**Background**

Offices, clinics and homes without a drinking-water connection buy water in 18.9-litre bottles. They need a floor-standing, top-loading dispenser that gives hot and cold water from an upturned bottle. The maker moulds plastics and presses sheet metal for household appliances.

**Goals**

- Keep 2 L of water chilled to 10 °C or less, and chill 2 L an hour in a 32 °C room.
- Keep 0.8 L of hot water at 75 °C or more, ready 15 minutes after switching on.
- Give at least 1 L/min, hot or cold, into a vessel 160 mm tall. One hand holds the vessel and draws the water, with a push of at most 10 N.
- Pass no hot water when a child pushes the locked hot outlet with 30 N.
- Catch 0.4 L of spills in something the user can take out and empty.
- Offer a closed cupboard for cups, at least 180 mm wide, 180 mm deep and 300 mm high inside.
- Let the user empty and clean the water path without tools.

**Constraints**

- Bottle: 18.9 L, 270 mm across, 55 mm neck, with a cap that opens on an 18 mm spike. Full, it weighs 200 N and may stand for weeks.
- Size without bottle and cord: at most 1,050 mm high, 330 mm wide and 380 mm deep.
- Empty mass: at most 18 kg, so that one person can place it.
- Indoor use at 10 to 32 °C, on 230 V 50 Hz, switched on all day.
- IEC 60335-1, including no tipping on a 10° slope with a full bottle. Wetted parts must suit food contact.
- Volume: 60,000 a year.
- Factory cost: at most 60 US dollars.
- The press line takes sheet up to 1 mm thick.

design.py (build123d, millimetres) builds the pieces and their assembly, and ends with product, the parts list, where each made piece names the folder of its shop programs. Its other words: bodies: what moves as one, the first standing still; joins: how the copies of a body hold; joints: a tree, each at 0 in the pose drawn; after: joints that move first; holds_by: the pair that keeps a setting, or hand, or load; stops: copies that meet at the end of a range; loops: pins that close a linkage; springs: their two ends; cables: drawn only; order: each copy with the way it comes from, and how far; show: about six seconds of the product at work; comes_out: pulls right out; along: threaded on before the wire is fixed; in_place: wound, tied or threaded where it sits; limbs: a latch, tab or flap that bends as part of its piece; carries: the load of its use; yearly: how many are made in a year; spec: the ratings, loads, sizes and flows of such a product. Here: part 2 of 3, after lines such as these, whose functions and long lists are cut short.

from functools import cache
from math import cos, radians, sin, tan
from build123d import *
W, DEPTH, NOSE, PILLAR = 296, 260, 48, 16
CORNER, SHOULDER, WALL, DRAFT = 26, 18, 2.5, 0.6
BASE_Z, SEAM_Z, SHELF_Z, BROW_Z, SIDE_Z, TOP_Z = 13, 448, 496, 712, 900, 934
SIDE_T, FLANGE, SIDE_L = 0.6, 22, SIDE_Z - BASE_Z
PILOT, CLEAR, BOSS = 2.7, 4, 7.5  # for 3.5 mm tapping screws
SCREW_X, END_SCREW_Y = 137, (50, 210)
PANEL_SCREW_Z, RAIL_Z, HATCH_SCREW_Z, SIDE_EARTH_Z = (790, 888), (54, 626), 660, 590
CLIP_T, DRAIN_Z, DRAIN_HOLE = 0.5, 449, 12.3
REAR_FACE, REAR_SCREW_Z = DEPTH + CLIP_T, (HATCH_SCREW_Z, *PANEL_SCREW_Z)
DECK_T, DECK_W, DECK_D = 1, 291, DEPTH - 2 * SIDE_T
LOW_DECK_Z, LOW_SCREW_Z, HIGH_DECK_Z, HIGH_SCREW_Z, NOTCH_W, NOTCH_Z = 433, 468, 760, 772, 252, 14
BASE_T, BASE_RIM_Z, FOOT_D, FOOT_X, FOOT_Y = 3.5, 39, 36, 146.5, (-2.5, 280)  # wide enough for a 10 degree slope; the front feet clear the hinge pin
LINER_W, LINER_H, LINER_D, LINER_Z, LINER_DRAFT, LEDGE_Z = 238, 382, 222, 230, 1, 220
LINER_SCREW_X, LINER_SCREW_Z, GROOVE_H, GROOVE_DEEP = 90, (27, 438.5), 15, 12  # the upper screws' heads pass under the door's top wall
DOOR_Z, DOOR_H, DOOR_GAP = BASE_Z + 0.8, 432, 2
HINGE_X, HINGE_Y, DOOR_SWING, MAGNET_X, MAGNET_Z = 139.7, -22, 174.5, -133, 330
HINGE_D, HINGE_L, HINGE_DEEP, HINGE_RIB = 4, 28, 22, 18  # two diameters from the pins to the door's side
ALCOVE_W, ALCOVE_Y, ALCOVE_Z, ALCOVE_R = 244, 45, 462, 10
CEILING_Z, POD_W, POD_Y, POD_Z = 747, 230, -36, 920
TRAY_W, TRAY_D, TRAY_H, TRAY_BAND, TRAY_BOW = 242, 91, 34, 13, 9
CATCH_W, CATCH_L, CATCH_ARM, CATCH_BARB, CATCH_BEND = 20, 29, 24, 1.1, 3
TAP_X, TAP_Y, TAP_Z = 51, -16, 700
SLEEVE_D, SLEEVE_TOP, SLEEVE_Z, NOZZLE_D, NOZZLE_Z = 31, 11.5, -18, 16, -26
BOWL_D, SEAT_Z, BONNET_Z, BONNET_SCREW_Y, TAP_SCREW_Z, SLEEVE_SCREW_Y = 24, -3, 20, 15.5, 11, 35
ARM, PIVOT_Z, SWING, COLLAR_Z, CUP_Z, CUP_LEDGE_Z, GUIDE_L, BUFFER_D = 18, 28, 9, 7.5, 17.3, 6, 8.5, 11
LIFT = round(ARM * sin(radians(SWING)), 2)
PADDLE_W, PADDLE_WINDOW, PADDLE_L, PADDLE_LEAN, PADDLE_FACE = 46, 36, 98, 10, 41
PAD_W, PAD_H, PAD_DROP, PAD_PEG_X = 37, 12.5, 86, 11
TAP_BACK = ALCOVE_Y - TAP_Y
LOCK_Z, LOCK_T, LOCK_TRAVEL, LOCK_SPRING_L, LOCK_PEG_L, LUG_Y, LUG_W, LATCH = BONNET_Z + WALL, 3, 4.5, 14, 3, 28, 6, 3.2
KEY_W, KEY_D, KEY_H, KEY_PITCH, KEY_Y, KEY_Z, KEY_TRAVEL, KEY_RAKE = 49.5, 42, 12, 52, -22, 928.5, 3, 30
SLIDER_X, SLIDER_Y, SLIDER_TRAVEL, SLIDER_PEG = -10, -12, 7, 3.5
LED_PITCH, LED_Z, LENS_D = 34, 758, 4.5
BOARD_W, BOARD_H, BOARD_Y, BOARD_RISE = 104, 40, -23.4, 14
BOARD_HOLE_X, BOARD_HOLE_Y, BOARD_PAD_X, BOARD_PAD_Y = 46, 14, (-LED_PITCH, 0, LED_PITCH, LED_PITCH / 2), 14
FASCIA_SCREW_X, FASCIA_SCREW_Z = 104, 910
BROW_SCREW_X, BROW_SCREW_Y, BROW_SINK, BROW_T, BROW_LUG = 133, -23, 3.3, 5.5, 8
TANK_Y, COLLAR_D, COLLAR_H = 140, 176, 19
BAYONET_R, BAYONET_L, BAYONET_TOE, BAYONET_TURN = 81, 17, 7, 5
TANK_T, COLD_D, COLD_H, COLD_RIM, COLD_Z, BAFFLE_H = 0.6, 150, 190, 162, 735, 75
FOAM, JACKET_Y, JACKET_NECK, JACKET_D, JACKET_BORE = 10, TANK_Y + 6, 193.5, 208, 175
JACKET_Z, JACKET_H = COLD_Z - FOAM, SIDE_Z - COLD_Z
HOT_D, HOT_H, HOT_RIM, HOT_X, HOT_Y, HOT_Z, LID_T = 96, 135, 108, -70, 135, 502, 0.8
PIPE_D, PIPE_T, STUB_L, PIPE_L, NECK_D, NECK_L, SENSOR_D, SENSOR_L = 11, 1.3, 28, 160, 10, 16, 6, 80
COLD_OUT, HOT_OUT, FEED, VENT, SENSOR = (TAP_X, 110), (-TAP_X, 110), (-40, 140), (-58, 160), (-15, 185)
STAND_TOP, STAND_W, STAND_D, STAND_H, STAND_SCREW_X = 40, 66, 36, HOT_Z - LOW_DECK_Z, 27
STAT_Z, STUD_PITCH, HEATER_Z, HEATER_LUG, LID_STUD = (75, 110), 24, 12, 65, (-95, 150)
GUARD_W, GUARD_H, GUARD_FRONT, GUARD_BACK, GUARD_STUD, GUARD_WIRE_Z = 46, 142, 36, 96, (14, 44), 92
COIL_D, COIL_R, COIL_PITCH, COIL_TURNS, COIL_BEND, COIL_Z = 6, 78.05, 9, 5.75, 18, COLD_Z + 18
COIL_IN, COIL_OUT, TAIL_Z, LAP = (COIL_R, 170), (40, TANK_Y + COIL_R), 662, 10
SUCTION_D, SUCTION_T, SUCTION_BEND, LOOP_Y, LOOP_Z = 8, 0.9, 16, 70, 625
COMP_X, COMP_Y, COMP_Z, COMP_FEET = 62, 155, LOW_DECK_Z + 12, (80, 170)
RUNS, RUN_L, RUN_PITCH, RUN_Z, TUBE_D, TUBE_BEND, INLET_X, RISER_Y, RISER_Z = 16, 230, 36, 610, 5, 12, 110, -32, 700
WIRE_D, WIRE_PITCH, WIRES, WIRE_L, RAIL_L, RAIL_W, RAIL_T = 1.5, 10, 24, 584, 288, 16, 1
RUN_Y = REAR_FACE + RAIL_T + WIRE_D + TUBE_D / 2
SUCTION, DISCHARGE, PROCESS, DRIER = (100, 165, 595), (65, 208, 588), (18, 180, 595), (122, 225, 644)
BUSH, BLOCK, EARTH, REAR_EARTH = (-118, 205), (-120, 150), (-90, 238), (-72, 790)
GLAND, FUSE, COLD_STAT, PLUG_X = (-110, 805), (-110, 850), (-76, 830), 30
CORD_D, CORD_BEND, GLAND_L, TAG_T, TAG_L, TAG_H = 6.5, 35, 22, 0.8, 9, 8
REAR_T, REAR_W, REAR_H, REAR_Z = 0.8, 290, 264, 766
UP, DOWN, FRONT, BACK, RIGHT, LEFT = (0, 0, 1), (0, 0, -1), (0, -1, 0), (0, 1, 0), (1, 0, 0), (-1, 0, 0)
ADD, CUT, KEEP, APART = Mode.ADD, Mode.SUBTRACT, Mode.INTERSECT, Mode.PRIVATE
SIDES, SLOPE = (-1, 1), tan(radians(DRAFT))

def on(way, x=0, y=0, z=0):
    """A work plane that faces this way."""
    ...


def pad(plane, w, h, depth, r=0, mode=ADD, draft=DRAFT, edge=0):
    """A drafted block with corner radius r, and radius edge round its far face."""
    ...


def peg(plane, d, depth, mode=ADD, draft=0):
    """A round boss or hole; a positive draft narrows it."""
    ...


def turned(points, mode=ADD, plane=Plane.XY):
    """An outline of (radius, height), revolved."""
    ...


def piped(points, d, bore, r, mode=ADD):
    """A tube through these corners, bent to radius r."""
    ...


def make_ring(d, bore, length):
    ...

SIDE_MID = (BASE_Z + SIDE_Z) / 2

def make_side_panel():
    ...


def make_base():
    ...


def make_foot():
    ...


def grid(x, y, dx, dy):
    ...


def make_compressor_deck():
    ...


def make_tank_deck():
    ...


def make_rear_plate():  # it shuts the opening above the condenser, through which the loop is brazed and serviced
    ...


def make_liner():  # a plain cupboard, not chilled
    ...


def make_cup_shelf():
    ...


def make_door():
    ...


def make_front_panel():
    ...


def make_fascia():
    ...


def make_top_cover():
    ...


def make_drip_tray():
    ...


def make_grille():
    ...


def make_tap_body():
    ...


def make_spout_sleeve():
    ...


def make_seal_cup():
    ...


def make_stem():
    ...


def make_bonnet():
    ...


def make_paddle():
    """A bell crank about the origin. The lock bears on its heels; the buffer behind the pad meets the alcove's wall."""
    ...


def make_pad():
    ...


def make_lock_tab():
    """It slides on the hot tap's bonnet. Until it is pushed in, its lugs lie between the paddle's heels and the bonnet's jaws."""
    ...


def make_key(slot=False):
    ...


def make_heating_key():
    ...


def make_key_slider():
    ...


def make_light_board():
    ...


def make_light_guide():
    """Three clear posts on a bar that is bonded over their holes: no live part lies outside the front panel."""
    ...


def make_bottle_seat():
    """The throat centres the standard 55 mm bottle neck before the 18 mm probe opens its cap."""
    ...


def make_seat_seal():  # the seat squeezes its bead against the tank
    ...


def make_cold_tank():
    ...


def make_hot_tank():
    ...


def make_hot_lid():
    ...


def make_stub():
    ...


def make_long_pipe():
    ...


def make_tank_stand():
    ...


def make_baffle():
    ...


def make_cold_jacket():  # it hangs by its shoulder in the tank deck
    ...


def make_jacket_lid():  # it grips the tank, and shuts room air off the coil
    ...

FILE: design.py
def guard_form(inset):
    back = on(FRONT, 0, GUARD_BACK - inset, 2 - GUARD_H / 2)
    return pad(back, GUARD_W - 2 * inset, GUARD_H - 2 * inset, GUARD_BACK - GUARD_FRONT - inset, 3 - inset, APART, -DRAFT)

def make_terminal_cover():
    """A hood over the hot tank's live tabs. It hangs by two forks on studs of the lid, whose middle is the origin."""
    with BuildPart() as hood:
        add(guard_form(0))
        add(guard_form(2), mode=CUT)
        pad(on(BACK, -GUARD_W / 2, GUARD_FRONT, GUARD_WIRE_Z - HOT_H), 8, 11, 40, mode=CUT)  # way in for the wires
        peg(on(FRONT, 0, GUARD_BACK, STAT_Z[1] - HOT_H - LID_T), 3, 2, CUT)  # for a pin that resets the cut-out
        for s in SIDES:  # its sides end on the jacket
            pad(on(BACK, s * GUARD_W / 2, GUARD_FRONT, 2 - GUARD_H / 2), 7, GUARD_H + 9, 21, mode=CUT)
            pad(on(BACK, s * GUARD_STUD[0], GUARD_FRONT, 1), 3.6, 6, GUARD_STUD[1] - GUARD_FRONT + 1.7, mode=CUT)
    return hood.part


def make_drain_plug():  # the cap keeps it in the outlet
    with BuildPart() as plug:
        turned([(0, -10), (3.3, -10), (3.7, -8), (3.8, 0), (5, 0), (5, 4), (0, 4)])
    return plug.part


# ---- Cooling loop

def make_evaporator():
    top, reach, out = COIL_PITCH * COIL_TURNS, COIL_IN[1] - TANK_Y, COIL_OUT[0]
    with BuildPart() as coil:
        piped([(COIL_R, reach, TAIL_Z - COIL_Z), (COIL_R, reach, 0), (COIL_R, -0.2, 0)], COIL_D, COIL_D - 1.4, COIL_BEND)
        piped([(-0.2, COIL_R, top), (out, COIL_R, top), (out, COIL_R, TAIL_Z - LAP - COIL_Z)], COIL_D, COIL_D - 1.4, COIL_BEND)
        with BuildLine():
            turns = Helix(COIL_PITCH, top, COIL_R, lefthand=True)
        with BuildSketch(Plane(turns @ 0, z_dir=turns % 0)):
            Circle(COIL_D / 2 - 0.02)
            Circle(COIL_D / 2 - 0.68, mode=CUT)
        sweep(path=turns, is_frenet=True)
    return coil.part


def suction_corners(top=TAIL_Z, end=SUCTION[2]):
    """From the coil's tail to the compressor, in a flat loop that lets it move on its grommets."""
    x, y = SUCTION[:2]
    return [(*COIL_OUT, top), (*COIL_OUT, LOOP_Z), (COIL_OUT[0], LOOP_Y, LOOP_Z), (x, LOOP_Y, LOOP_Z), (x, y, LOOP_Z), (x, y, end)]


def make_suction_line():
    with BuildPart() as tube:
        piped(suction_corners(), SUCTION_D, SUCTION_D - 2 * SUCTION_T, SUCTION_BEND)
    return tube.part


def condenser_corners():
    """The tube from the compressor, over a vibration loop, down the runs and up to the drier; y = 0 is the plane of the runs."""
    (x, y, z), (dx, dy, dz), low = DISCHARGE, DRIER, RUN_Z - (RUNS - 1) * RUN_PITCH
    loop = [(x, y - RUN_Y, z), (x, RISER_Y, z), (x, RISER_Y, RISER_Z), (INLET_X, RISER_Y, RISER_Z), (INLET_X, RISER_Y, dz), (INLET_X, 0, dz), (INLET_X, 0, RUN_Z)]
    bends = [((-1) ** (k + 1) * RUN_L / 2, 0, RUN_Z - (k + j) * RUN_PITCH) for k in range(RUNS - 1) for j in (0, 1)]
    return [*loop, *bends, (dx, 0, low), (dx, 0, dz), (dx, dy - RUN_Y, dz)]


def make_condenser_tube():
    with BuildPart() as tube:
        piped(condenser_corners(), TUBE_D, TUBE_D - 1.4, TUBE_BEND)
    return tube.part


def make_condenser_wire():
    return make_ring(WIRE_D, 0, WIRE_L)


def make_condenser_rail():
    with BuildPart() as rail:
        pad(Plane.XY, RAIL_L, RAIL_W, RAIL_T, 3, draft=0)
        for s in SIDES:
            peg(on(UP, s * SCREW_X), CLEAR, RAIL_T, CUT)
    return rail.part


# ---- Bought parts

@cache
def screw(d, length):
    """A pan-head tapping screw."""
    with BuildPart() as part:
        turned([(0, -length), (0.1 * d, -length), (d / 2, 0.8 * d - length), (d / 2, 0), (0.94 * d, 0), (0.94 * d, 0.48 * d), (0.64 * d, 0.83 * d), (0, 0.83 * d)])
    return part.part


@cache
def bolt(d, length, head, high):
    with BuildPart() as part:
        peg(on(DOWN), d, length)
        peg(on(UP), head, high)
    return part.part


@cache
def nut(d, flats, high, flange=0):
    with BuildPart() as part:
        with BuildSketch():
            RegularPolygon(flats / 2, 6, major_radius=False)
            Circle(d / 2, mode=CUT)
        extrude(amount=high)
        if flange:
            add(make_ring(flange, d, 0.8))
    return part.part


@cache
def knurled_pin(d, length, knurl):
    """The knurl stands 0.25 over the shank, and is drawn at its mean diameter."""
    with BuildPart() as part:
        peg(Plane.XY, d - 0.02, length)
        peg(Plane.XY, d + 0.08, knurl)
    return part.part


@cache
def spring_nut():
    """A U-clip over the edge of a side's flange, whose outer face is z = 0."""
    edge = SCREW_X - W / 2 + FLANGE + 0.3
    with BuildPart() as part:
        pad(on(UP, (edge + CLIP_T - 5) / 2, 0, -CLIP_T), edge + CLIP_T + 5, 12, SIDE_T + 2 * CLIP_T, draft=0)
        pad(Plane.XY, 2 * edge, 12, SIDE_T, mode=CUT, draft=0)
        peg(on(UP, z=SIDE_T), 8, 3.5, draft=10)
        peg(on(UP, z=SIDE_T), 3.5, 3.5, CUT)
        peg(on(DOWN), 4.5, CLIP_T, CUT)
    return part.part


def hose(*corners, bends=9):
    """Silicone hose with a moulded elbow."""
    with BuildPart() as part:
        piped(corners, 13, 9.5, bends)
    return part.part


def hose_clip():
    with BuildPart() as part:
        peg(on(UP, z=-3), 14, 6)
        for s in SIDES:
            pad(on(RIGHT, 0, 3 * s), 0.7, 6, 12, draft=0)
        peg(on(UP, z=-3), 12.6, 6, CUT)
    return part.part


def drain_outlet():
    with BuildPart() as part:
        turned([(3.5, -19), (4.7, -19), (PIPE_D / 2, -14.5), (NECK_D / 2, -14), (NECK_D / 2, -2), (8, -2), (8, 0), (6, 0), (6, 22), (3.5, 22)])
    return part.part


def drain_cap():
    with BuildPart() as part:
        turned([(6, -14), (9, -14), (9, 2.5, 1.5), (0, 2.5), (0, 0), (6, 0)])
    return part.part


def sensor_well():
    with BuildPart() as part:
        turned([(2.4, 0), (SENSOR_D / 2, 0), (SENSOR_D / 2, SENSOR_L, 2), (0, SENSOR_L), (0, SENSOR_L - 0.6), (2.4, SENSOR_L - 0.6, 1.4)])
    return part.part


def access_valve():
    with BuildPart() as part:
        turned([(2.3, 0), (3, 0), (3, 45), (5, 45), (5, 58), (6.5, 58), (6.5, 70), (0, 70), (0, 45), (2.3, 45)])
    return part.part


def inlet_lagging():
    with BuildPart() as part:
        add(make_ring(18, COIL_D - 0.2, JACKET_Z - TAIL_Z + 4))
        pad(on(BACK), 0.5, 2 * JACKET_Z, 10, mode=CUT, draft=0)
    return part.part


def suction_lagging():
    with BuildPart() as part:
        piped(suction_corners(JACKET_Z, SUCTION[2] + LAP), 20, SUCTION_D - 0.2, SUCTION_BEND)
    return part.part


def compressor():
    with BuildPart() as part:
        pad(Plane.XY, COMP_FEET[0] + 24, COMP_FEET[1] + 24, 2.5, 12, draft=0)
        pad(on(UP, z=75), 122, 148, 75, 55, draft=2, edge=40)
        pad(on(DOWN, z=75), 122, 148, 73, 55, draft=2, edge=22)
        pad(on(UP, z=72), 127, 153, 6, 57, draft=0)
        pad(on(BACK, 0, 65, 65), 44, 50, 30, 4)  # starter and protector
        for way, end, d in ((DOWN, SUCTION, SUCTION_D), (FRONT, DISCHARGE, TUBE_D), (DOWN, PROCESS, COIL_D)):
            port = on(way, *(Vector(end) - (COMP_X, COMP_Y, COMP_Z))).offset(-LAP)
            peg(port, d + 2, 70)
            peg(port, d + 0.1, LAP, CUT)
            peg(port, d - 1.4, 30, CUT)
        for x, y in grid(0, 0, *COMP_FEET):
            peg(on(UP, x, y), 12, 2.5, CUT)
    return part.part


def grommet():
    with BuildPart() as part:
        turned([(3.1, 0), (11, 0), (11, 12), (6, 12), (6, 15), (3.1, 15)])
    return part.part


def drier():
    """The filter drier with its coiled capillary, from its socket at the origin."""
    x, y, z = COIL_IN[0] - DRIER[0], COIL_IN[1] - DRIER[1], TAIL_Z - DRIER[2]
    with BuildPart() as part:
        turned([(2.55, -10), (3.5, -10), (3.5, 2), (8, 10), (8, 58), (2, 68), (0.3, 68), (0.3, 60), (1.8, 0), (2.55, 0)], plane=on(FRONT))
        piped([(0, -66, 0), (0, -110, 0), (x, -110, 0), (x, y, 0), (x, y, z)], 2, 0.6, 6)
        add(Solid.make_torus(16, 3, on(RIGHT, 0, -90, -18.5)))
        add(on(UP, x, y, z - 4) * make_ring(COIL_D - 1.5, 0.6, 14))
    return part.part


def heater():
    with BuildPart() as part:
        add(make_ring(HOT_D + 6, HOT_D, 40))
        pad(on(BACK, 0, HOT_D / 2 + 1, 20), 20, 24, 21, 2, draft=0)
        pad(on(BACK, z=20), 2, 40, HOT_D, mode=CUT, draft=0)
        peg(on(LEFT, 10, HEATER_LUG, 14), 4.5, 10, CUT)
        peg(on(LEFT, 0, HEATER_LUG, 14), 4, 10, CUT)
    return part.part


def hot_jacket():
    with BuildPart() as part:
        add(make_ring(120, HOT_D + 0.2, 131))
        peg(Plane.XY, HOT_D + 9, HEATER_Z + 40.2, CUT)
        pad(on(BACK, z=65), 30, 134, 70, mode=CUT, draft=0)
    return part.part


@cache
def thermostat():
    with BuildPart() as part:
        pad(Plane.XY, 12, STUD_PITCH + 7, 1.2, 5, draft=0)
        peg(Plane.XY, 16, 11)
        pad(on(UP, z=11), 14, 6.3, 6, draft=0)
        for s in SIDES:
            peg(on(UP, 0, s * STUD_PITCH / 2), 3.4, 1.2, CUT)
    return part.part


def cold_thermostat():
    with BuildPart() as part:
        pad(Plane.XY, 28, 38, 26, 2, draft=0)
        peg(on(DOWN), 6, 8)
        for s in SIDES:
            peg(on(UP, 0, s * 14), 4, 8, CUT)
    return part.part


def snap_in(d, panel, length, bore=0):
    """A round fitting with a bezel, and a barb behind its panel."""
    r = d / 2
    with BuildPart(mode=APART) as part:
        turned([(bore / 2, 2), (r + 1.3, 2), (r + 1.3, 0), (r, 0), (r, -panel), (r + 0.5, -panel), (r - 0.2, -panel - 3), (r - 0.2, -length), (bore / 2, -length)])
    return part.part


def switch():
    with BuildPart() as part:
        add(snap_in(16, 3, 26))
        pad(on(DOWN, z=-26), 12, 6.3, 6, draft=0)
        peg(on(DOWN, z=2), 6.2, 10 + KEY_TRAVEL, CUT)
    return part.part


def terminal_block():
    with BuildPart() as part:
        pad(Plane.XY, 20, 48, 2.5, 2, draft=0)
        pad(Plane.XY, 20, 30, 16, 1, draft=0)
        for s in SIDES:
            peg(on(UP, 0, s * 20), CLEAR, 2.5, CUT)
    return part.part


def ring_terminal():
    """The eye of the hot tank's earth lead, with its crimp barrel bent up."""
    with BuildPart() as part:
        peg(Plane.XY, 8, TAG_T)
        pad(on(UP, -TAG_L / 2), TAG_L, 4, TAG_T, draft=0)
        peg(on(UP, -TAG_L), 4, TAG_H)
        peg(Plane.XY, 3.2, TAG_T, CUT)
    return part.part


def gland():
    with BuildPart() as part:
        turned([(3.3, -8), (6, -8), (6, 0), (8.3, 0), (8.3, 17), (6, GLAND_L), (3.3, GLAND_L)])
    return part.part


def mains_plug():
    with BuildPart() as part:
        turned([(0, 0), (18, 0), (18, 20), (8, 34), (5, 50), (0, 50)])
        for s in SIDES:
            peg(on(DOWN, 0, s * 9.5), 4.8, 19)
    return part.part


def at(way, x=0, y=0, z=0):
    return on(way, x, y, z).location


if __name__ == "__main__":
    side, foot, rail, wire, stub, pipe = make_side_panel(), make_foot(), make_condenser_rail(), make_condenser_wire(), make_stub(), make_long_pipe()
    tap_body, sleeve, cup, stem, bonnet, paddle, plate = make_tap_body(), make_spout_sleeve(), make_seal_cup(), make_stem(), make_bonnet(), make_paddle(), make_pad()
    key, button, mount, clip = make_key(), switch(), grommet(), hose_clip()
    plunger = make_ring(6, 0, KEY_Z + KEY_H - 2 - POD_Z + 8)
    taps = [Pos(s * TAP_X, TAP_Y, TAP_Z) for s in SIDES]
    paddles = [tap * Pos(0, -ARM, PIVOT_Z) * Rot(-PADDLE_LEAN, 0, 0) for tap in taps]
    pads = [place * at(FRONT, 0, PADDLE_FACE, -PAD_DROP) for place in paddles]
    keys = [Pos(k * KEY_PITCH, KEY_Y, KEY_Z) for k in (-1, 0, 1)]
    slider = keys[0] * Pos(SLIDER_X, SLIDER_Y, KEY_H)
    tray = Pos(0, -NOSE, ALCOVE_Z) * Rot(DRAFT, 0, 0)

    hot, lid_z = Pos(HOT_X, HOT_Y, HOT_Z), HOT_Z + HOT_H
    stats = [hot * at(BACK, 0, HOT_D / 2, z) for z in STAT_Z]
    studs = [stat * Pos(0, s * STUD_PITCH / 2) for stat in stats for s in SIDES]
    lid_stud = Pos(*LID_STUD, lid_z + LID_T)
    hood = hot * Pos(0, HOT_RIM / 2, HOT_H + LID_T) * Rot(DRAFT, 0, 0) * Pos(0, -HOT_RIM / 2, (HOT_RIM / 2 + 2 - GUARD_BACK) * SLOPE)
    hood_studs = [hot * Pos(s * GUARD_STUD[0], GUARD_STUD[1], HOT_H + LID_T) for s in SIDES]
    mounts = [Pos(x, y, LOW_DECK_Z) for x, y in grid(COMP_X, COMP_Y, *COMP_FEET)]
    nuts = [*[(FRONT, DEPTH, z) for z in (*RAIL_Z, *REAR_SCREW_Z)], *[(BACK, 0, z) for z in PANEL_SCREW_Z]]
    rear_y, tail_y, drain = REAR_FACE + REAR_T, ALCOVE_Y + 4, at(BACK, -SCREW_X, DEPTH - SIDE_T - DECK_T, DRAIN_Z)
    cold_end, hot_end, drain_end = COLD_Z + 2 - STUB_L, lid_z - 2 + STUB_L, HOT_Z + 2 - STUB_L  # the beads of the stubs

    drain_hose = hose((HOT_X, HOT_Y, drain_end + NECK_L), (HOT_X, HOT_Y, DRAIN_Z), (-SCREW_X, HOT_Y, DRAIN_Z), (-SCREW_X, DEPTH - 4, DRAIN_Z), bends=(9, 45))
    clips = [*[at(BACK, s * TAP_X, tail_y + 5, TAP_Z) for s in SIDES], Pos(*HOT_OUT, hot_end - 9), Pos(*COLD_OUT, cold_end + 9),
             *[Pos(*p, z) for p in (FEED, VENT) for z in (hot_end - 9, cold_end + 9)], Pos(HOT_X, HOT_Y, drain_end + 9), drain * Pos(0, 0, -8)]
    earths = [(at(DOWN, *EARTH, HIGH_DECK_Z - DECK_T), DECK_T), (at(BACK, REAR_EARTH[0], rear_y, REAR_EARTH[1]), REAR_T),
              *[(at(BACK, s * SCREW_X, DEPTH, SIDE_EARTH_Z), SIDE_T) for s in SIDES]]
    short, long, small, tiny = screw(3.5, 9.5), screw(3.5, 13), screw(2.9, 9.5), screw(2.2, 6.5)
    assembly = Compound(children=[
        Pos(0, 0, BASE_Z) * make_base(),  # Base-1
        *[Pos(s * FOOT_X, y) * foot for s in SIDES for y in FOOT_Y],  # Foot
        *[at(DOWN, s * FOOT_X, y, 3.5) * short for s in SIDES for y in FOOT_Y],  # Foot screw
        *[Plane((s * W / 2, DEPTH / 2, SIDE_MID), x_dir=UP, z_dir=(s, 0, 0)).location * side for s in SIDES],  # Side panel
        *[Pos(s * SCREW_X, y, BASE_Z + SIDE_T) * short for s in SIDES for y in END_SCREW_Y],  # Base screw
        Pos(0, DEPTH / 2, LOW_DECK_Z) * make_compressor_deck(),  # Compressor deck-1
        Pos(0, DEPTH / 2, HIGH_DECK_Z) * make_tank_deck(),  # Tank deck-1
        *[at(way, s * SCREW_X, y, z) * short for s in SIDES for z in (LOW_SCREW_Z, HIGH_SCREW_Z) for way, y in ((FRONT, 0), (BACK, DEPTH))],  # Deck screw
        Pos(0, 0, LINER_Z) * make_liner(),  # Liner-1
        *[at(FRONT, s * LINER_SCREW_X, -1.4, z) * short for s in SIDES for z in LINER_SCREW_Z],  # Liner screw
        Pos(0, -1.4, LEDGE_Z) * Rot(DRAFT, 0, 0) * Pos(0, 110) * make_cup_shelf(),  # Cup shelf-1
        at(FRONT, 0, rear_y, REAR_Z) * make_rear_plate(),  # Rear plate-1
        *[at(BACK, s * SCREW_X, rear_y, z) * short for s in SIDES for z in REAR_SCREW_Z[:-1]],  # Rear screw
        *[Plane((s * SCREW_X, y, z), (-s, 0, 0), way).location * spring_nut() for s in SIDES for way, y, z in nuts],  # Spring nut
        Pos(0, 0, DOOR_Z) * make_door(),  # Door-1
        *[at(way, HINGE_X, HINGE_Y, DOOR_Z + z) * knurled_pin(HINGE_D, HINGE_L, 22) for way, z in ((DOWN, HINGE_DEEP), (UP, DOOR_H - HINGE_DEEP))],  # Hinge pin
        Pos(HINGE_X, HINGE_Y, BASE_Z) * make_ring(9, 4.3, DOOR_Z - BASE_Z),  # Hinge washer-1
        at(BACK, MAGNET_X, -DOOR_GAP - 2, MAGNET_Z) * make_ring(10, 0, 4),  # Door magnet-1
        Pos() * make_front_panel(),  # Front panel-1
        *[at(FRONT, s * SCREW_X, -CLIP_T - WALL, z) * long for s in SIDES for z in PANEL_SCREW_Z],  # Panel screw
        Pos(0, 0, BROW_Z) * make_fascia(),  # Fascia-1
        *[at(BACK, s * FASCIA_SCREW_X, POD_Y + WALL, FASCIA_SCREW_Z) * short for s in SIDES],  # Fascia screw
        *[at(DOWN, s * BROW_SCREW_X, BROW_SCREW_Y, BROW_Z + BROW_SINK) * short for s in SIDES],  # Brow screw
        Pos(0, DEPTH / 2, SIDE_Z) * make_top_cover(),  # Top cover-1
        *[at(BACK, s * SCREW_X, rear_y + WALL - 0.08, REAR_SCREW_Z[-1]) * long for s in SIDES],  # Cover screw
        tray * make_drip_tray(),  # Drip tray-1
        tray * Pos(0, 0, TRAY_H - 3) * make_grille(),  # Grille-1
        *[tap * tap_body for tap in taps],  # Tap body
        *[tap * sleeve for tap in taps],  # Spout sleeve
        *[tap * at(DOWN, 0, SLEEVE_SCREW_Y, SLEEVE_Z) * small for tap in taps],  # Sleeve screw
        *[tap * cup for tap in taps],  # Seal cup
        *[tap * stem for tap in taps],  # Stem
        *[tap * Pos(0, 0, COLLAR_Z) * make_ring(13, 10.6, BONNET_Z - COLLAR_Z) for tap in taps],  # Tap spring
        *[tap * Pos(0, 0, BONNET_Z) * bonnet for tap in taps],  # Bonnet
        *[tap * Pos(0, s * BONNET_SCREW_Y, BONNET_Z + WALL) * small for tap in taps for s in SIDES],  # Bonnet screw
        *[tap * at(BACK, 0, TAP_BACK + WALL, s * TAP_SCREW_Z) * small for tap in taps for s in SIDES],  # Tap screw
        *[place * paddle for place in paddles],  # Paddle
        *[tap * at(LEFT, 22.5, y, PIVOT_Z) * knurled_pin(3, 45, 4) for tap in taps for y in (-ARM, 0)],  # Paddle pin
        pads[0] * plate,  # Hot pad-1
        pads[1] * plate,  # Cold pad-1
        taps[0] * make_lock_tab(),  # Lock tab-1
        taps[0] * at(FRONT, 0, TAP_BACK, LOCK_Z + LOCK_T / 2) * make_ring(5.5, 4.5, LOCK_SPRING_L),  # Lock spring-1
        keys[0] * make_heating_key(),  # Heating key-1
        *[place * key for place in keys[1:]],  # Key
        slider * make_key_slider(),  # Key slider-1
        slider * Pos(0, 0, -SLIDER_PEG) * make_ring(10, 5.3, 2),  # Felt washer-1
        slider * Pos(0, 0, -SLIDER_PEG - 0.8) * make_ring(10, 2.4, 0.8),  # Slider washer-1
        slider * at(DOWN, z=-SLIDER_PEG - 0.8) * tiny,  # Slider screw-1
        *[Pos(k * KEY_PITCH, KEY_Y, POD_Z) * button for k in (-1, 0, 1)],  # Switch
        *[Pos(k * KEY_PITCH, KEY_Y, POD_Z - 8) * plunger for k in (-1, 0, 1)],  # Switch plunger
        at(FRONT, 0, BOARD_Y, LED_Z + BOARD_RISE) * make_light_board(),  # Light board-1
        *[at(BACK, s * BOARD_HOLE_X, BOARD_Y, LED_Z + BOARD_RISE + BOARD_HOLE_Y) * small for s in SIDES],  # Board screw
        at(FRONT, 0, POD_Y, LED_Z) * make_light_guide(),  # Light guide-1
        Pos(0, TANK_Y, TOP_Z) * Rot(0, 0, -BAYONET_TURN) * make_bottle_seat(),  # Bottle seat-1
        Pos(0, TANK_Y, COLD_Z + COLD_H) * make_seat_seal(),  # Seat seal-1
        Pos(0, TANK_Y, COLD_Z) * make_cold_tank(),  # Cold tank-1
        Pos(*SENSOR, JACKET_Z - 3) * sensor_well(),  # Sensor well-1
        Pos(0, JACKET_Y, JACKET_Z) * make_cold_jacket(),  # Cold jacket-1
        Pos(0, JACKET_Y, JACKET_Z + JACKET_H) * make_jacket_lid(),  # Jacket lid-1
        Pos(0, TANK_Y, COLD_Z + 2) * make_baffle(),  # Baffle-1
        hot * make_hot_tank(),  # Hot tank-1
        hot * Pos(0, 0, HOT_H) * make_hot_lid(),  # Hot lid-1
        Pos(HOT_X, HOT_Y, LOW_DECK_Z) * make_tank_stand(),  # Tank stand-1
        *[at(DOWN, HOT_X, HOT_Y + s * STAND_SCREW_X, LOW_DECK_Z - DECK_T) * short for s in SIDES],  # Stand screw
        *[place * stub for place in (Pos(*COLD_OUT, cold_end), Pos(*FEED, cold_end), at(DOWN, *HOT_OUT, hot_end), at(DOWN, *VENT, hot_end), Pos(HOT_X, HOT_Y, drain_end))],  # Stub
        *[place * pipe for place in (Pos(*VENT, cold_end), at(DOWN, *FEED, HOT_Z + 13 + PIPE_L))],  # Long pipe
        hot * Pos(0, 0, HEATER_Z) * heater(),  # Heater-1
        hot * at(RIGHT, 10, HEATER_LUG, HEATER_Z + 14) * bolt(4, 20, 8, 3.1),  # Heater screw-1
        hot * hot_jacket(),  # Hot jacket-1
        stats[0] * thermostat(),  # Hot thermostat-1
        stats[1] * thermostat(),  # Cut-out-1
        hood * make_terminal_cover(),  # Terminal cover-1
        *[place * make_ring(3, 0, 6) for place in (*studs, lid_stud, *hood_studs)],  # Weld stud
        lid_stud * ring_terminal(),  # Ring terminal-1
        *[place * Pos(0, 0, grip) * nut(3, 5.5, 3.7, 7.5) for places, grip in ((studs, 1.2), ([lid_stud], TAG_T), (hood_studs, 2)) for place in places],  # Stud nut
        Pos() * hose((-TAP_X, tail_y, TAP_Z), (*HOT_OUT, TAP_Z), (*HOT_OUT, hot_end - NECK_L)),  # Hot elbow-1
        Pos() * hose((TAP_X, tail_y, TAP_Z), (*COLD_OUT, TAP_Z), (*COLD_OUT, cold_end + NECK_L)),  # Cold elbow-1
        *[Pos(*p, hot_end - NECK_L) * make_ring(13, 9.5, cold_end - hot_end + 2 * NECK_L) for p in (FEED, VENT)],  # Tank hose
        Pos() * drain_hose,  # Drain hose-1
        *[place * clip for place in clips],  # Hose clip
        drain * drain_outlet(),  # Drain outlet-1
        at(BACK, -SCREW_X, DEPTH, DRAIN_Z) * nut(12, 18, 6),  # Drain nut-1
        drain * Pos(0, 0, 22) * make_drain_plug(),  # Drain plug-1
        drain * Pos(0, 0, 25.5) * drain_cap(),  # Drain cap-1
        Pos(0, TANK_Y, COIL_Z) * make_evaporator(),  # Evaporator-1
        Pos() * make_suction_line(),  # Suction line-1
        Pos() * suction_lagging(),  # Suction lagging-1
        at(DOWN, *COIL_IN, JACKET_Z) * inlet_lagging(),  # Inlet lagging-1
        Pos(COMP_X, COMP_Y, COMP_Z) * compressor(),  # Compressor-1
        Pos(*PROCESS) * access_valve(),  # Access valve-1
        *[place * mount for place in mounts],  # Grommet
        *[place * at(DOWN, z=-DECK_T) * bolt(6, 25, 10, 4) for place in mounts],  # Compressor bolt
        *[place * Pos(0, 0, 15) * make_ring(18, 6.4, 1.6) for place in mounts],  # Compressor washer
        *[place * Pos(0, 0, 16.6) * nut(6, 10, 7) for place in mounts],  # Compressor nut
        Pos(*DRIER) * drier(),  # Drier-1
        Pos(0, RUN_Y) * make_condenser_tube(),  # Condenser tube-1
        *[Pos(k * WIRE_PITCH - RUN_L / 2, RUN_Y + s * (TUBE_D + WIRE_D) / 2, (sum(RAIL_Z) - WIRE_L) / 2) * wire for s in SIDES for k in range(WIRES)],  # Condenser wire
        *[at(BACK, 0, REAR_FACE, z) * rail for z in RAIL_Z],  # Condenser rail
        *[at(BACK, s * SCREW_X, REAR_FACE + RAIL_T, z) * short for s in SIDES for z in RAIL_Z],  # Rail screw
        at(FRONT, COLD_STAT[0], REAR_FACE, COLD_STAT[1]) * cold_thermostat(),  # Cold thermostat-1
        *[at(BACK, COLD_STAT[0], rear_y, COLD_STAT[1] + s * 14) * bolt(4, 6, 8, 3.1) for s in SIDES],  # Thermostat screw
        at(BACK, FUSE[0], rear_y, FUSE[1]) * snap_in(12.2, 0.9, 32),  # Fuse holder-1
        at(BACK, GLAND[0], rear_y, GLAND[1]) * gland(),  # Cord gland-1
        at(FRONT, GLAND[0], REAR_FACE, GLAND[1]) * nut(12, 18, 6),  # Gland nut-1
        Pos(*BUSH, HIGH_DECK_Z) * snap_in(21.9, 1.1, 7, 18),  # Wire bush-1
        Pos(*BLOCK, HIGH_DECK_Z) * terminal_block(),  # Terminal block-1
        *[Pos(BLOCK[0], BLOCK[1] + s * 20, HIGH_DECK_Z + 2.5) * short for s in SIDES],  # Block screw
        *[place * bolt(4, 10, 8, 3.1) for place, sheet in earths],  # Earth stud
        *[place * at(DOWN, z=-sheet) * nut(4, 7, 4.5, 10) for place, sheet in earths],  # Earth nut
        at(LEFT, PLUG_X, DEPTH + 30, 18) * mains_plug(),  # Mains plug-1
    ])


def copies(name, *numbers):
    """Copies 1 to n of a piece, or the numbered ones."""
    return [f"{name}-{k}" for k in (numbers if len(numbers) > 1 else range(1, numbers[0] + 1))]


def put(names, way=UP, travel=30, **more):
    return {"put": [names] if isinstance(names, str) else names, "from": way, "travel": travel, **more}


def first(name):
    return {"put": [name]}


def made(name, material, finish, **more):
    return {name: {"folder": name.lower().replace(" ", "_"), "material": material, "finish": finish, **more}}


def bought(name, what, material=None, finish=None, **more):
    return {name: {"bought": what, **({"material": material, "finish": finish} if material else {}), **more}}


def thread(d, pitch, length, male=False, start=0):
    return [{"male": male, "d": d, "pitch": pitch, "from": [0, 0, start], "to": [0, 0, start + length]}]


def lead(colour, *points, d=2.2):
    """A wire of the harness through these points."""
    ways = [(Vector(b) - Vector(a)).normalized() for a, b in zip(points[:1] + points, points[1:] + points[-1:])]
    return {"d": d, "finish": colour, "through": [["cabinet", p, way] for p, way in zip(points, ways)]}


def tab(x, y, z, way):
    """A terminal, and the straight start of its wire."""
    return [(x, y, z), tuple(Vector(x, y, z) + Vector(way) * 10)]


def lane(z):
    """From behind the front panel along the left side, above the tank deck."""
    return [(-75, 15, z), (-112, 50, z), (-112, 165, z)]


def bush(k):
    """Down through the deck; six wires lie round the bush."""
    x, y = BUSH[0] + 5 * cos(radians(60 * k)), BUSH[1] + 5 * sin(radians(60 * k))
    return [(x, y, HIGH_DECK_Z + 18), (x, y, HIGH_DECK_Z - 25), (x + 12, y + 12, HOT_Z + HOT_H + 30)]


def hood_way(k):
    """Through the notch of the terminal cover; three wires lie above each other."""
    return [(HOT_X + x, HOT_Y + y, HOT_Z + GUARD_WIRE_Z + 3 * k + z) for x, y, z in ((-40, 72, 20), (-30, 68, 0), (-17, 68, 0), (-14, 80, 0))]


def tap_steps(k):
    pair = 2 * k - 1, 2 * k
    lock = [{"put": ["Lock tab-1"], "path": [[0, LOCK_TRAVEL + 3.5, 0], [0, 0, 40]]}, put("Lock spring-1", BACK)] if k == 1 else []
    return {"group": f"tap {k}", "steps": [
        {"group": f"valve {k}", "steps": [first(f"Stem-{k}"), put(f"Seal cup-{k}", DOWN)]},
        {"group": f"paddle {k}", "steps": [first(f"Paddle-{k}"), put(f"{('Hot', 'Cold')[k - 1]} pad-1", (0, -cos(radians(PADDLE_LEAN)), sin(radians(PADDLE_LEAN))), 10)]},
        first(f"Tap body-{k}"), put(f"Spout sleeve-{k}", DOWN, 50), put(f"Sleeve screw-{k}", DOWN), put(f"@valve {k}", UP, 40), put(f"Tap spring-{k}"), put(f"Bonnet-{k}"),
        put(copies("Bonnet screw", *pair)), *lock, put(f"@paddle {k}", FRONT, 100), put(copies("Paddle pin", *pair), RIGHT, 50)]}


WHITE, BLACK, RED, STEEL, GALV, INOX = "white plastic", "black plastic", "#dc2830 plastic", "stainless steel", "galvanised steel DX51D", "stainless steel 304"
SCREWS = {"TAPPING 3.5x9.5": "Foot Base Deck Liner Rear Fascia Brow Stand Rail Block", "TAPPING 3.5x13": "Panel Cover", "TAPPING 2.9x9.5": "Bonnet Tap Sleeve Board",
          "TAPPING 2.2x6.5": "Slider", "ISO7045 M4x6": "Thermostat", "ISO7045 M4x20": "Heater"}
PIECES = [
    made("Base", "ABS", BLACK), made("Foot", "rubber EPDM", "black rubber"), made("Side panel", "steel DC01", "white paint"),
    made("Compressor deck", GALV, "zinc steel"), made("Tank deck", GALV, "zinc steel"), made("Rear plate", GALV, "zinc steel"),
    made("Liner", "PP", WHITE), made("Cup shelf", "PP", WHITE), made("Door", "ABS", WHITE), made("Front panel", "ABS V0", WHITE),
    made("Fascia", "ABS V0", WHITE), made("Top cover", "ABS V0", WHITE), made("Drip tray", "ABS", BLACK), made("Grille", "ABS", BLACK),
    made("Tap body", "PP", WHITE), made("Spout sleeve", "ABS", "chrome"), made("Seal cup", "silicone", "white rubber"), made("Stem", "PP", WHITE),
    made("Tap spring", INOX, STEEL), made("Bonnet", "acetal (POM)", WHITE), made("Paddle", "ABS", WHITE),

    made("Hot pad", "ABS", RED, folder="pad"), made("Cold pad", "ABS", "#2f86eb plastic", folder="pad"),
    made("Lock tab", "ABS", RED), made("Lock spring", INOX, STEEL),

    made("Heating key", "ABS", WHITE), made("Key", "ABS", WHITE), made("Key slider", "ABS", RED), made("Light board", "FR4", "green"), made("Light guide", "PC", "clear"),
    made("Bottle seat", "PP", WHITE), made("Seat seal", "silicone", "white rubber"), made("Cold tank", INOX, STEEL),
    made("Cold jacket", "foam", "white foam"),  # steam-moulded, flame-retardant EPS
    made("Jacket lid", "foam", "grey foam"), made("Terminal cover", "PBT-GF30 V0", BLACK), made("Suction line", "copper", "copper"),
    made("Baffle", "PP", WHITE), made("Hot tank", INOX, STEEL), made("Hot lid", INOX, STEEL), made("Tank stand", INOX, STEEL),
    made("Stub", INOX, STEEL), made("Long pipe", INOX, STEEL), made("Drain plug", "silicone", "white rubber"), made("Evaporator", "copper", "copper"),
    made("Condenser tube", "steel DC01", "black paint"), made("Condenser wire", "mild steel S235", "black paint"), made("Condenser rail", "steel DC01", "black paint"),
    *[bought(f"{role} screw", size) for size, roles in SCREWS.items() for role in roles.split()],
    bought("Spring nut", "U-clip spring nut for 3.5 mm tapping screws", "spring steel", "zinc steel", threads=thread(3.5, -1.575, 3.5, start=SIDE_T)),
    bought("Hinge pin", "knurled pin 4 x 28", "steel", "zinc steel"), bought("Hinge washer", "NYLON M4"), bought("Door magnet", "MAGNET 10x4"),
    bought("Paddle pin", "knurled pin 3 x 45", INOX, STEEL),
    bought("Felt washer", "felt washer 5.3 x 10 x 2", "felt", "grey felt"), bought("Slider washer", "washer 2.4 x 10 x 0.8", "steel", "zinc steel"),
    *[bought(part, "splash-proof push-on push-off switch 250 V 6 A, snap-in 16 mm", "PA6 V0", BLACK) for part in ("Switch", "Switch plunger")],
    bought("Heater", "mica band heater 96 x 40, 230 V 420 W", INOX, STEEL, grams=130,
           threads=[{"male": False, "d": 4, "pitch": 0.7, "from": [-1, HEATER_LUG, 14], "to": [-10, HEATER_LUG, 14]}]),
    bought("Hot jacket", "foil-faced glass wool sleeve 120 x 131", "glass wool", "aluminium", grams=40),
    bought("Hot thermostat", "bimetal thermostat 85 C 250 V 10 A", "ceramic", "white paint", grams=6),
    bought("Cut-out", "thermal cut-out 95 C 250 V 10 A, manual reset", "ceramic", "white paint", grams=6),
    bought("Weld stud", "weld stud M3x6", INOX, STEEL, threads=thread(3, 0.5, 6, male=True)),
    bought("Ring terminal", "crimp ring terminal M3 for 1.5 mm2, bent 90 degrees", "copper", "tin"),
    bought("Stud nut", "serrated flange nut M3", INOX, STEEL, threads=thread(3, 0.5, 3.7)),
    *[bought(part, f"food-grade silicone {kind} 9.5 x 13, cut to length", "silicone", "white rubber", flexible=True)
      for part, kind in (("Hot elbow", "moulded elbow"), ("Cold elbow", "moulded elbow"), ("Drain hose", "moulded elbow"), ("Tank hose", "hose"))],
    bought("Hose clip", "spring band hose clip 13 mm", "stainless spring steel 301", STEEL, flexible=True),
    bought("Drain outlet", "bulkhead hose fitting M12x1.5 with 10 mm barb", "PP", WHITE, threads=thread(12, 1.5, 22, male=True)), bought("Drain nut", "ISO4035 M12x1.5"),
    bought("Drain cap", "screw cap M12x1.5", "PP", WHITE, threads=thread(12, 1.5, -14)),
    bought("Sensor well", "thermostat pocket 6 x 80, closed end", INOX, STEEL),
    *[bought(f"{line} lagging", "slit closed-cell pipe insulation, 6 mm wall", "foam", "black foam") for line in ("Suction", "Inlet")],
    bought("Access valve", "refrigerant access valve 1/4 SAE with 6 mm copper tail and cap", "copper", "copper"),
    bought("Compressor", "hermetic compressor R134a 230 V 90 W with PTC starter and overload protector", "steel", "black paint", grams=5000),
    bought("Grommet", "compressor grommet 22 x 15 with spacer sleeve", "rubber", "black rubber"), bought("Compressor bolt", "ISO4017 M6x25"),
    bought("Compressor washer", "washer 6.4 x 18 x 1.6", "steel", "zinc steel"), bought("Compressor nut", "ISO7040 M6"),
    bought("Drier", "filter drier 16 x 78 with capillary 0.6 x 1500", "copper", "copper", grams=70),
    bought("Cold thermostat", "capillary thermostat 4 to 10 C 250 V 6 A", "steel", "zinc steel", grams=60,
           threads=[{"male": False, "d": 4, "pitch": 0.7, "from": [0, s * 14, 0], "to": [0, s * 14, 8]} for s in SIDES]),
    bought("Fuse holder", "snap-in fuse holder with fuse T 5 A 250 V", "PA6 V0", BLACK), bought("Cord gland", "GLAND M12"), bought("Gland nut", "ISO4035 M12x1.5"),
    bought("Wire bush", "snap-in bushing 22", "PA6", BLACK), bought("Terminal block", "terminal block 3-way 250 V 10 A", "PA6 V0", WHITE),
    bought("Earth stud", "ISO7045 M4x10"), bought("Earth nut", "serrated flange nut M4", "steel", "zinc steel", threads=thread(4, 0.7, 4.5)),
    bought("Mains plug", "earthed mains plug 250 V 16 A on its cord", "PVC", BLACK),
]
HOSE_ENDS = [("Hot elbow-1", "Tap body-1"), ("Cold elbow-1", "Tap body-2"), ("Hot elbow-1", "Stub-3"), ("Cold elbow-1", "Stub-1"), ("Tank hose-1", "Long pipe-2"),
             ("Tank hose-1", "Stub-2"), ("Tank hose-2", "Stub-4"), ("Tank hose-2", "Long pipe-1"), ("Drain hose-1", "Stub-5"), ("Drain hose-1", "Drain outlet-1")]
LOOP = ["Compressor-1", "Condenser tube-1", "Drier-1", "Evaporator-1", "Suction line-1", "Compressor-1", "Access valve-1"]
GRID, SPRING_NUTS = copies("Condenser wire", 2 * WIRES), {1: copies("Spring nut", 14)[:7], 2: copies("Spring nut", 14)[7:]}
TAPS = list(enumerate(("hot", "cold"), 1))
TAP_AT = {k: Vector((2 * k - 3) * TAP_X, TAP_Y, TAP_Z) for k in (1, 2)}
LOCK_SPRING = TAP_AT[1] + (0, TAP_BACK - LOCK_SPRING_L, LOCK_Z + LOCK_T / 2)
KEYS = {"heating key": "Heating key-1", "power key": "Key-1", "cooling key": "Key-2"}

# Harness. Live: fuse, power switch, then the heating and the cooling branch, each with its lamp.
LIVE, NEUTRAL, GROUND = "brown plastic", "blue plastic", "#9bb81e plastic"
HEAT_SW, POWER_SW, COOL_SW = [[tab(k * KEY_PITCH + 4 * s, KEY_Y, POD_Z - 32, DOWN) for s in SIDES] for k in (-1, 0, 1)]
HEAT_LAMP, POWER_LAMP, COOL_LAMP, LAMP_N = [tab(x, BOARD_Y, LED_Z + BOARD_RISE + BOARD_PAD_Y, BACK) + [(x - 5, 5, 792)] for x in BOARD_PAD_X]
BLOCK_L, BLOCK_N = [[tab(BLOCK[0] + 5 * s, BLOCK[1] + dy, HIGH_DECK_Z + 16, UP) for s in SIDES] for dy in (-10, 10)]
FUSE_TAB = [tab(FUSE[0] + 3 * s, REAR_FACE + REAR_T - 32, FUSE[1], FRONT) for s in SIDES]
COLD_TAB = [tab(COLD_STAT[0] - 8, REAR_FACE - 26, COLD_STAT[1] + 8 * s, FRONT) for s in SIDES]
STAT_TAB, CUT_OUT_TAB = [[tab(HOT_X + 5 * s, HOT_Y + HOT_D / 2 + 17, HOT_Z + z, BACK) for s in SIDES] for z in STAT_Z]
HEATER_TAB = [tab(HOT_X + 6 * s, HOT_Y + HOT_D / 2 + 22, HOT_Z + HEATER_Z + 27, BACK) for s in SIDES]
COMP_L, COMP_N, COMP_E = [[(-95, 243, 650), (-30, 243, 600), *tab(COMP_X - 22, COMP_Y + 86, COMP_Z + z, LEFT)[::-1]] for z in (80, 65, 50)]
EARTH_TAB, CORD_END = tab(*EARTH, HIGH_DECK_Z + 8, UP), tab(GLAND[0], DEPTH - 14, GLAND[1], FRONT)
GLAND_Y = REAR_FACE + REAR_T + GLAND_L
CORD = [((PLUG_X - 50, DEPTH + 30, 18), LEFT), ((GLAND[0], GLAND_Y + CORD_BEND, 110), UP), ((GLAND[0], GLAND_Y + CORD_BEND, GLAND[1] - CORD_BEND), UP),
        ((GLAND[0], GLAND_Y, GLAND[1]), FRONT), (CORD_END[0], FRONT)]  # it rises behind the condenser and sweeps into its gland
HARNESS = [
    {"d": CORD_D, "finish": "black rubber", "through": [["cabinet", *point] for point in CORD]},
    lead(LIVE, *CORD_END, (-125, 170, 812), *BLOCK_L[0][::-1]), lead(NEUTRAL, *CORD_END, (-126, 185, 800), *BLOCK_N[0][::-1]), lead(GROUND, *CORD_END, *EARTH_TAB[::-1]),
    lead(LIVE, *BLOCK_L[1], (-118, 165, 835), *FUSE_TAB[0][::-1]), lead(LIVE, *POWER_SW[0], *lane(866), *FUSE_TAB[1][::-1]),
    lead(LIVE, *POWER_SW[1], (-25, KEY_Y + 8, 868), *HEAT_SW[1][::-1]), lead(LIVE, *POWER_SW[1], (25, KEY_Y, 868), *COOL_SW[0][::-1]),
    lead(LIVE, *POWER_LAMP, (0, 0, 840), *POWER_SW[1][::-1]),
    lead(LIVE, *HEAT_SW[0], *lane(858), *bush(0), *hood_way(1), *CUT_OUT_TAB[0][::-1]), lead(LIVE, *CUT_OUT_TAB[1], *STAT_TAB[0][::-1]),
    lead(LIVE, *STAT_TAB[1], (-58, 218, HOT_Z + 57), *HEATER_TAB[1][::-1]),
    lead(NEUTRAL, *BLOCK_N[1], *bush(4), *hood_way(-1), (-84, 220, HOT_Z + 60), *HEATER_TAB[0][::-1]),
    lead(LIVE, *HEAT_LAMP, *lane(806), *bush(5), *hood_way(0), (-68, 220, HOT_Z + 85), *STAT_TAB[1][::-1]),
    lead(LIVE, *COOL_SW[1], (30, 12, 855), *lane(850), *COLD_TAB[1][::-1]), lead(LIVE, *COLD_TAB[0], *bush(1), *COMP_L),
    lead(LIVE, *COOL_LAMP, *lane(814), *COLD_TAB[0][::-1]), lead(NEUTRAL, *BLOCK_N[1], *bush(3), *COMP_N),
    lead(NEUTRAL, *LAMP_N, *lane(798)[:2], (-110, 135, 798), *BLOCK_N[1][::-1]),
    lead(GROUND, *EARTH_TAB, *bush(2)[:2], *tab(LID_STUD[0] - TAG_L, LID_STUD[1], HOT_Z + HOT_H + LID_T + TAG_H, UP)[::-1]),
    lead(GROUND, *tab(*EARTH, HIGH_DECK_Z - 4, DOWN), *COMP_E),
    lead(GROUND, *EARTH_TAB, *tab(REAR_EARTH[0], DEPTH - 8, REAR_EARTH[1], FRONT)[::-1]),
    *[lead(GROUND, *tab(*EARTH, HIGH_DECK_Z - 4, DOWN), (s * 55 - 55, 251, 740), (s * 120, 247, 728), (s * SCREW_X, 245, 700), (s * SCREW_X, 243, 615),
           *tab(s * SCREW_X, DEPTH - 8, SIDE_EARTH_Z, FRONT)[::-1]) for s in SIDES],
    # No wire: the cold thermostat's capillary, pushed up into the well, where it senses the water
    lead("copper", *tab(COLD_STAT[0] - 8, DEPTH - 20, COLD_STAT[1] - 19, DOWN), (-105, 212, 795), (*BUSH, HIGH_DECK_Z + 18), (*BUSH, HIGH_DECK_Z - 25), (-60, 195, 692),
         (*SENSOR, JACKET_Z - 20), (*SENSOR, JACKET_Z - 3), (*SENSOR, JACKET_Z + SENSOR_L - 5), d=1.5),
]

product = {
    "name": "Hot and cold water dispenser",
    "yearly": 60000,
    "pieces": {name: piece for entry in PIECES for name, piece in entry.items()},
    "bodies": {
        "cabinet": ["Base-1"],
        "door": ["Door-1", "Door magnet-1", *copies("Hinge pin", 2)],
        "tray": ["Drip tray-1", "Grille-1"],
        **{f"{tap} paddle": [f"Paddle-{k}", f"{tap.title()} pad-1", *copies("Paddle pin", 2 * k - 1, 2 * k)] for k, tap in TAPS},
        **{f"{tap} valve": [f"Stem-{k}", f"Seal cup-{k}"] for k, tap in TAPS},
        "lock": ["Lock tab-1"],
        **{key: [cap, f"Switch plunger-{k}"] for k, (key, cap) in enumerate(KEYS.items(), 1)},
        "slider": ["Key slider-1", "Felt washer-1", "Slider washer-1", "Slider screw-1"],
    },
    "joins": [
        *[[pin, "Door-1", "press"] for pin in copies("Hinge pin", 2)], ["Door magnet-1", "Door-1", "glue"],
        ["Grille-1", "Drip tray-1", "rests"], ["Cup shelf-1", "Liner-1", "rests"],
        ["Bottle seat-1", "Top cover-1", "rests"],  # its bayonet holds it down, and its seal keeps it from turning back
        ["Light guide-1", "Front panel-1", "glue"], ["Jacket lid-1", "Cold jacket-1", "glue"], *[[part, f"Side panel-{k}", "clamp"] for k in (1, 2) for part in SPRING_NUTS[k]],
        *[[f"Seal cup-{k}", f"Stem-{k}", "snap"] for k in (1, 2)],
        *[[f"Paddle pin-{k}", f"Paddle-{(k + 1) // 2}", "press"] for k in range(1, 5)], *[[f"{tap.title()} pad-1", f"Paddle-{k}", "glue"] for k, tap in TAPS],
        # The keys are a light push fit; their lips under the fascia keep them on
        *[[cap, f"Switch plunger-{k}", "press"] for k, cap in enumerate(KEYS.values(), 1)], *[[part, "Front panel-1", "snap"] for part in copies("Switch", 3)],
        ["Fuse holder-1", "Rear plate-1", "snap"], ["Wire bush-1", "Tank deck-1", "snap"],
        ["Drain plug-1", "Drain outlet-1", "press"], ["Cold jacket-1", "Stub-1", "press"], ["Inlet lagging-1", "Evaporator-1", "press"],
        ["Suction lagging-1", "Suction line-1", "press"],
        # TIG seams on the tanks; spot welds on the stand and the condenser; stud welds
        *[[part, "Cold tank-1", "weld"] for part in ("Stub-1", "Stub-2", "Long pipe-1", "Sensor well-1")],
        *[[part, "Hot lid-1", "weld"] for part in ("Stub-3", "Stub-4", "Long pipe-2", *copies("Weld stud", 5, 6, 7))],
        *[[part, "Hot tank-1", "weld"] for part in ("Stub-5", "Hot lid-1", "Tank stand-1", *copies("Weld stud", 4))],
        *[[part, other, "weld"] for part in GRID[:WIRES] for other in copies("Condenser rail", 2)], *[[part, "Condenser tube-1", "weld"] for part in GRID],
        # The coil is soft-soldered to its tank; the loop's joints are brazed by torch
        ["Evaporator-1", "Cold tank-1", "solder"], *[[*pair, "solder"] for pair in zip(LOOP, LOOP[1:])],
        ["Heater-1", "Hot tank-1", "clamp"], *[[*pair, "press"] for pair in HOSE_ENDS],
        *[[f"Hose clip-{k}", pair[0], "clamp"] for k, pair in enumerate(HOSE_ENDS, 1)],
    ],
    "joints": [
        # The door swings freely, and its magnet holds it shut on the left side's flange
        {"name": "door", "type": "hinge", "on": "cabinet", "moves": "door", "at": [HINGE_X, HINGE_Y, DOOR_Z], "axis": UP, "range": [0, DOOR_SWING], "holds_by": "hand"},
        {"name": "tray", "type": "slide", "on": "cabinet", "moves": "tray", "at": [0, -NOSE, ALCOVE_Z], "axis": [0, -1, -SLOPE], "range": [0, TRAY_D + CATCH_L],
         "after": {"catch": CATCH_BEND}, "comes_out": True},
        {"name": "lock", "type": "slide", "on": "cabinet", "moves": "lock", "at": LOCK_SPRING, "axis": BACK, "range": [0, LOCK_TRAVEL]},
        # The valve springs return the paddles through the lifting pins
        *[{"name": f"{tap} paddle", "type": "hinge", "on": "cabinet", "moves": f"{tap} paddle", "at": TAP_AT[k] + (0, -ARM, PIVOT_Z), "axis": RIGHT, "range": [0, SWING],
           "holds_by": "hand", **({"after": {"lock": LOCK_TRAVEL}} if tap == "hot" else {})} for k, tap in TAPS],
        *[{"name": f"{tap} valve", "type": "slide", "on": "cabinet", "moves": f"{tap} valve", "at": TAP_AT[k], "axis": UP, "range": [0, LIFT]} for k, tap in TAPS],
        *[{"name": key, "type": "slide", "on": "cabinet", "moves": key, "at": [(k - 2) * KEY_PITCH, KEY_Y, KEY_Z], "axis": DOWN, "range": [0, KEY_TRAVEL],
           "holds_by": [f"Switch-{k}", f"Switch plunger-{k}"], **({"after": {"slider": SLIDER_TRAVEL}} if k == 1 else {})} for k, key in enumerate(KEYS, 1)],
        {"name": "slider", "type": "slide", "on": "heating key", "moves": "slider", "at": [SLIDER_X - KEY_PITCH, KEY_Y + SLIDER_Y, KEY_Z + KEY_H], "axis": RIGHT,
         "range": [0, SLIDER_TRAVEL], "holds_by": ["Felt washer-1", "Heating key-1"]},
    ],
    "limbs": [{"name": "catch", "of": "Drip tray-1", "box": [[-CATCH_W, TRAY_D + 0.1, TRAY_H - 3], [CATCH_W, TRAY_D + CATCH_L + 1, TRAY_H + CATCH_BARB + 0.3]],
               "at": [0, TRAY_D - NOSE, ALCOVE_Z + TRAY_H], "axis": LEFT, "range": [0, CATCH_BEND]}],
    "stops": [{"joint": "door", "at": DOOR_SWING, "between": ["Door-1", "Side panel-2"]},
              *[{"joint": f"{tap} paddle", "at": SWING, "between": [f"Paddle-{k}", "Front panel-1"]} for k, tap in TAPS],
              *[{"joint": "lock", "at": end, "between": ["Lock tab-1", part]} for end, part in ((0, "Bonnet-1"), (LOCK_TRAVEL, "Front panel-1"))]],
    "loops": [{"between": [f"{tap} valve", f"{tap} paddle"], "type": "slot", "at": TAP_AT[k] + (0, 0, PIVOT_Z), "axis": RIGHT, "along": BACK} for k, tap in TAPS],
    "springs": [*[{"copy": f"Tap spring-{k}", "from": [f"{tap} valve", TAP_AT[k] + (0, 0, COLLAR_Z)], "to": ["cabinet", TAP_AT[k] + (0, 0, BONNET_Z)]} for k, tap in TAPS],
                {"copy": "Lock spring-1", "from": ["lock", LOCK_SPRING], "to": ["cabinet", LOCK_SPRING + (0, LOCK_SPRING_L, 0)]}],
    "cables": HARNESS,
    "order": [
        {"group": "lid", "steps": [first("Hot lid-1"), put(["Stub-3", "Stub-4", "Long pipe-2", *copies("Weld stud", 5, 6, 7)], UP, 130)]},
        {"group": "hot tank", "steps": [
            first("Hot tank-1"), put("Stub-5", DOWN), put("Tank stand-1", DOWN, 50), put("@lid", UP, 130), put(copies("Weld stud", 4), BACK),
            put("Hot jacket-1", DOWN, 210), put("Heater-1", DOWN, 130), put("Heater screw-1", RIGHT, 70), put(["Hot thermostat-1", "Cut-out-1"], BACK),
            put(copies("Stud nut", 4), BACK), put("Ring terminal-1"), put("Stud nut-5")]},
        {"group": "machine deck", "steps": [
            first("Compressor deck-1"), put("@hot tank"), put(copies("Stand screw", 2), DOWN), put(copies("Grommet", 4)), put("Compressor-1"),
            put(copies("Compressor bolt", 4), DOWN), put(copies("Compressor washer", 4)), put(copies("Compressor nut", 4)), put(["Suction line-1", "Access valve-1"]),
            put(copies("Tank hose", 2))]},
        {"group": "tank deck", "steps": [
            first("Tank deck-1"), put(["Wire bush-1", "Terminal block-1"]), put(copies("Block screw", 2)), put("Earth stud-1", DOWN), put("Earth nut-1")]},
        {"group": "cold tank", "steps": [
            first("Cold tank-1"), put(["Stub-1", "Stub-2", "Long pipe-1", "Sensor well-1"], DOWN, 150), put("Evaporator-1", DOWN, 90), put("Cold jacket-1", DOWN, 230),
            put("Jacket lid-1", UP, 50), put("Baffle-1", UP, 220)]},
        {"group": "condenser", "steps": [first("Condenser tube-1"), {"put": GRID[:WIRES], "path": [[0, -8, 0], [0, 0, -WIRE_L - 20]]}, put(GRID[WIRES:], BACK), put(copies("Condenser rail", 2), LEFT, 300)]},
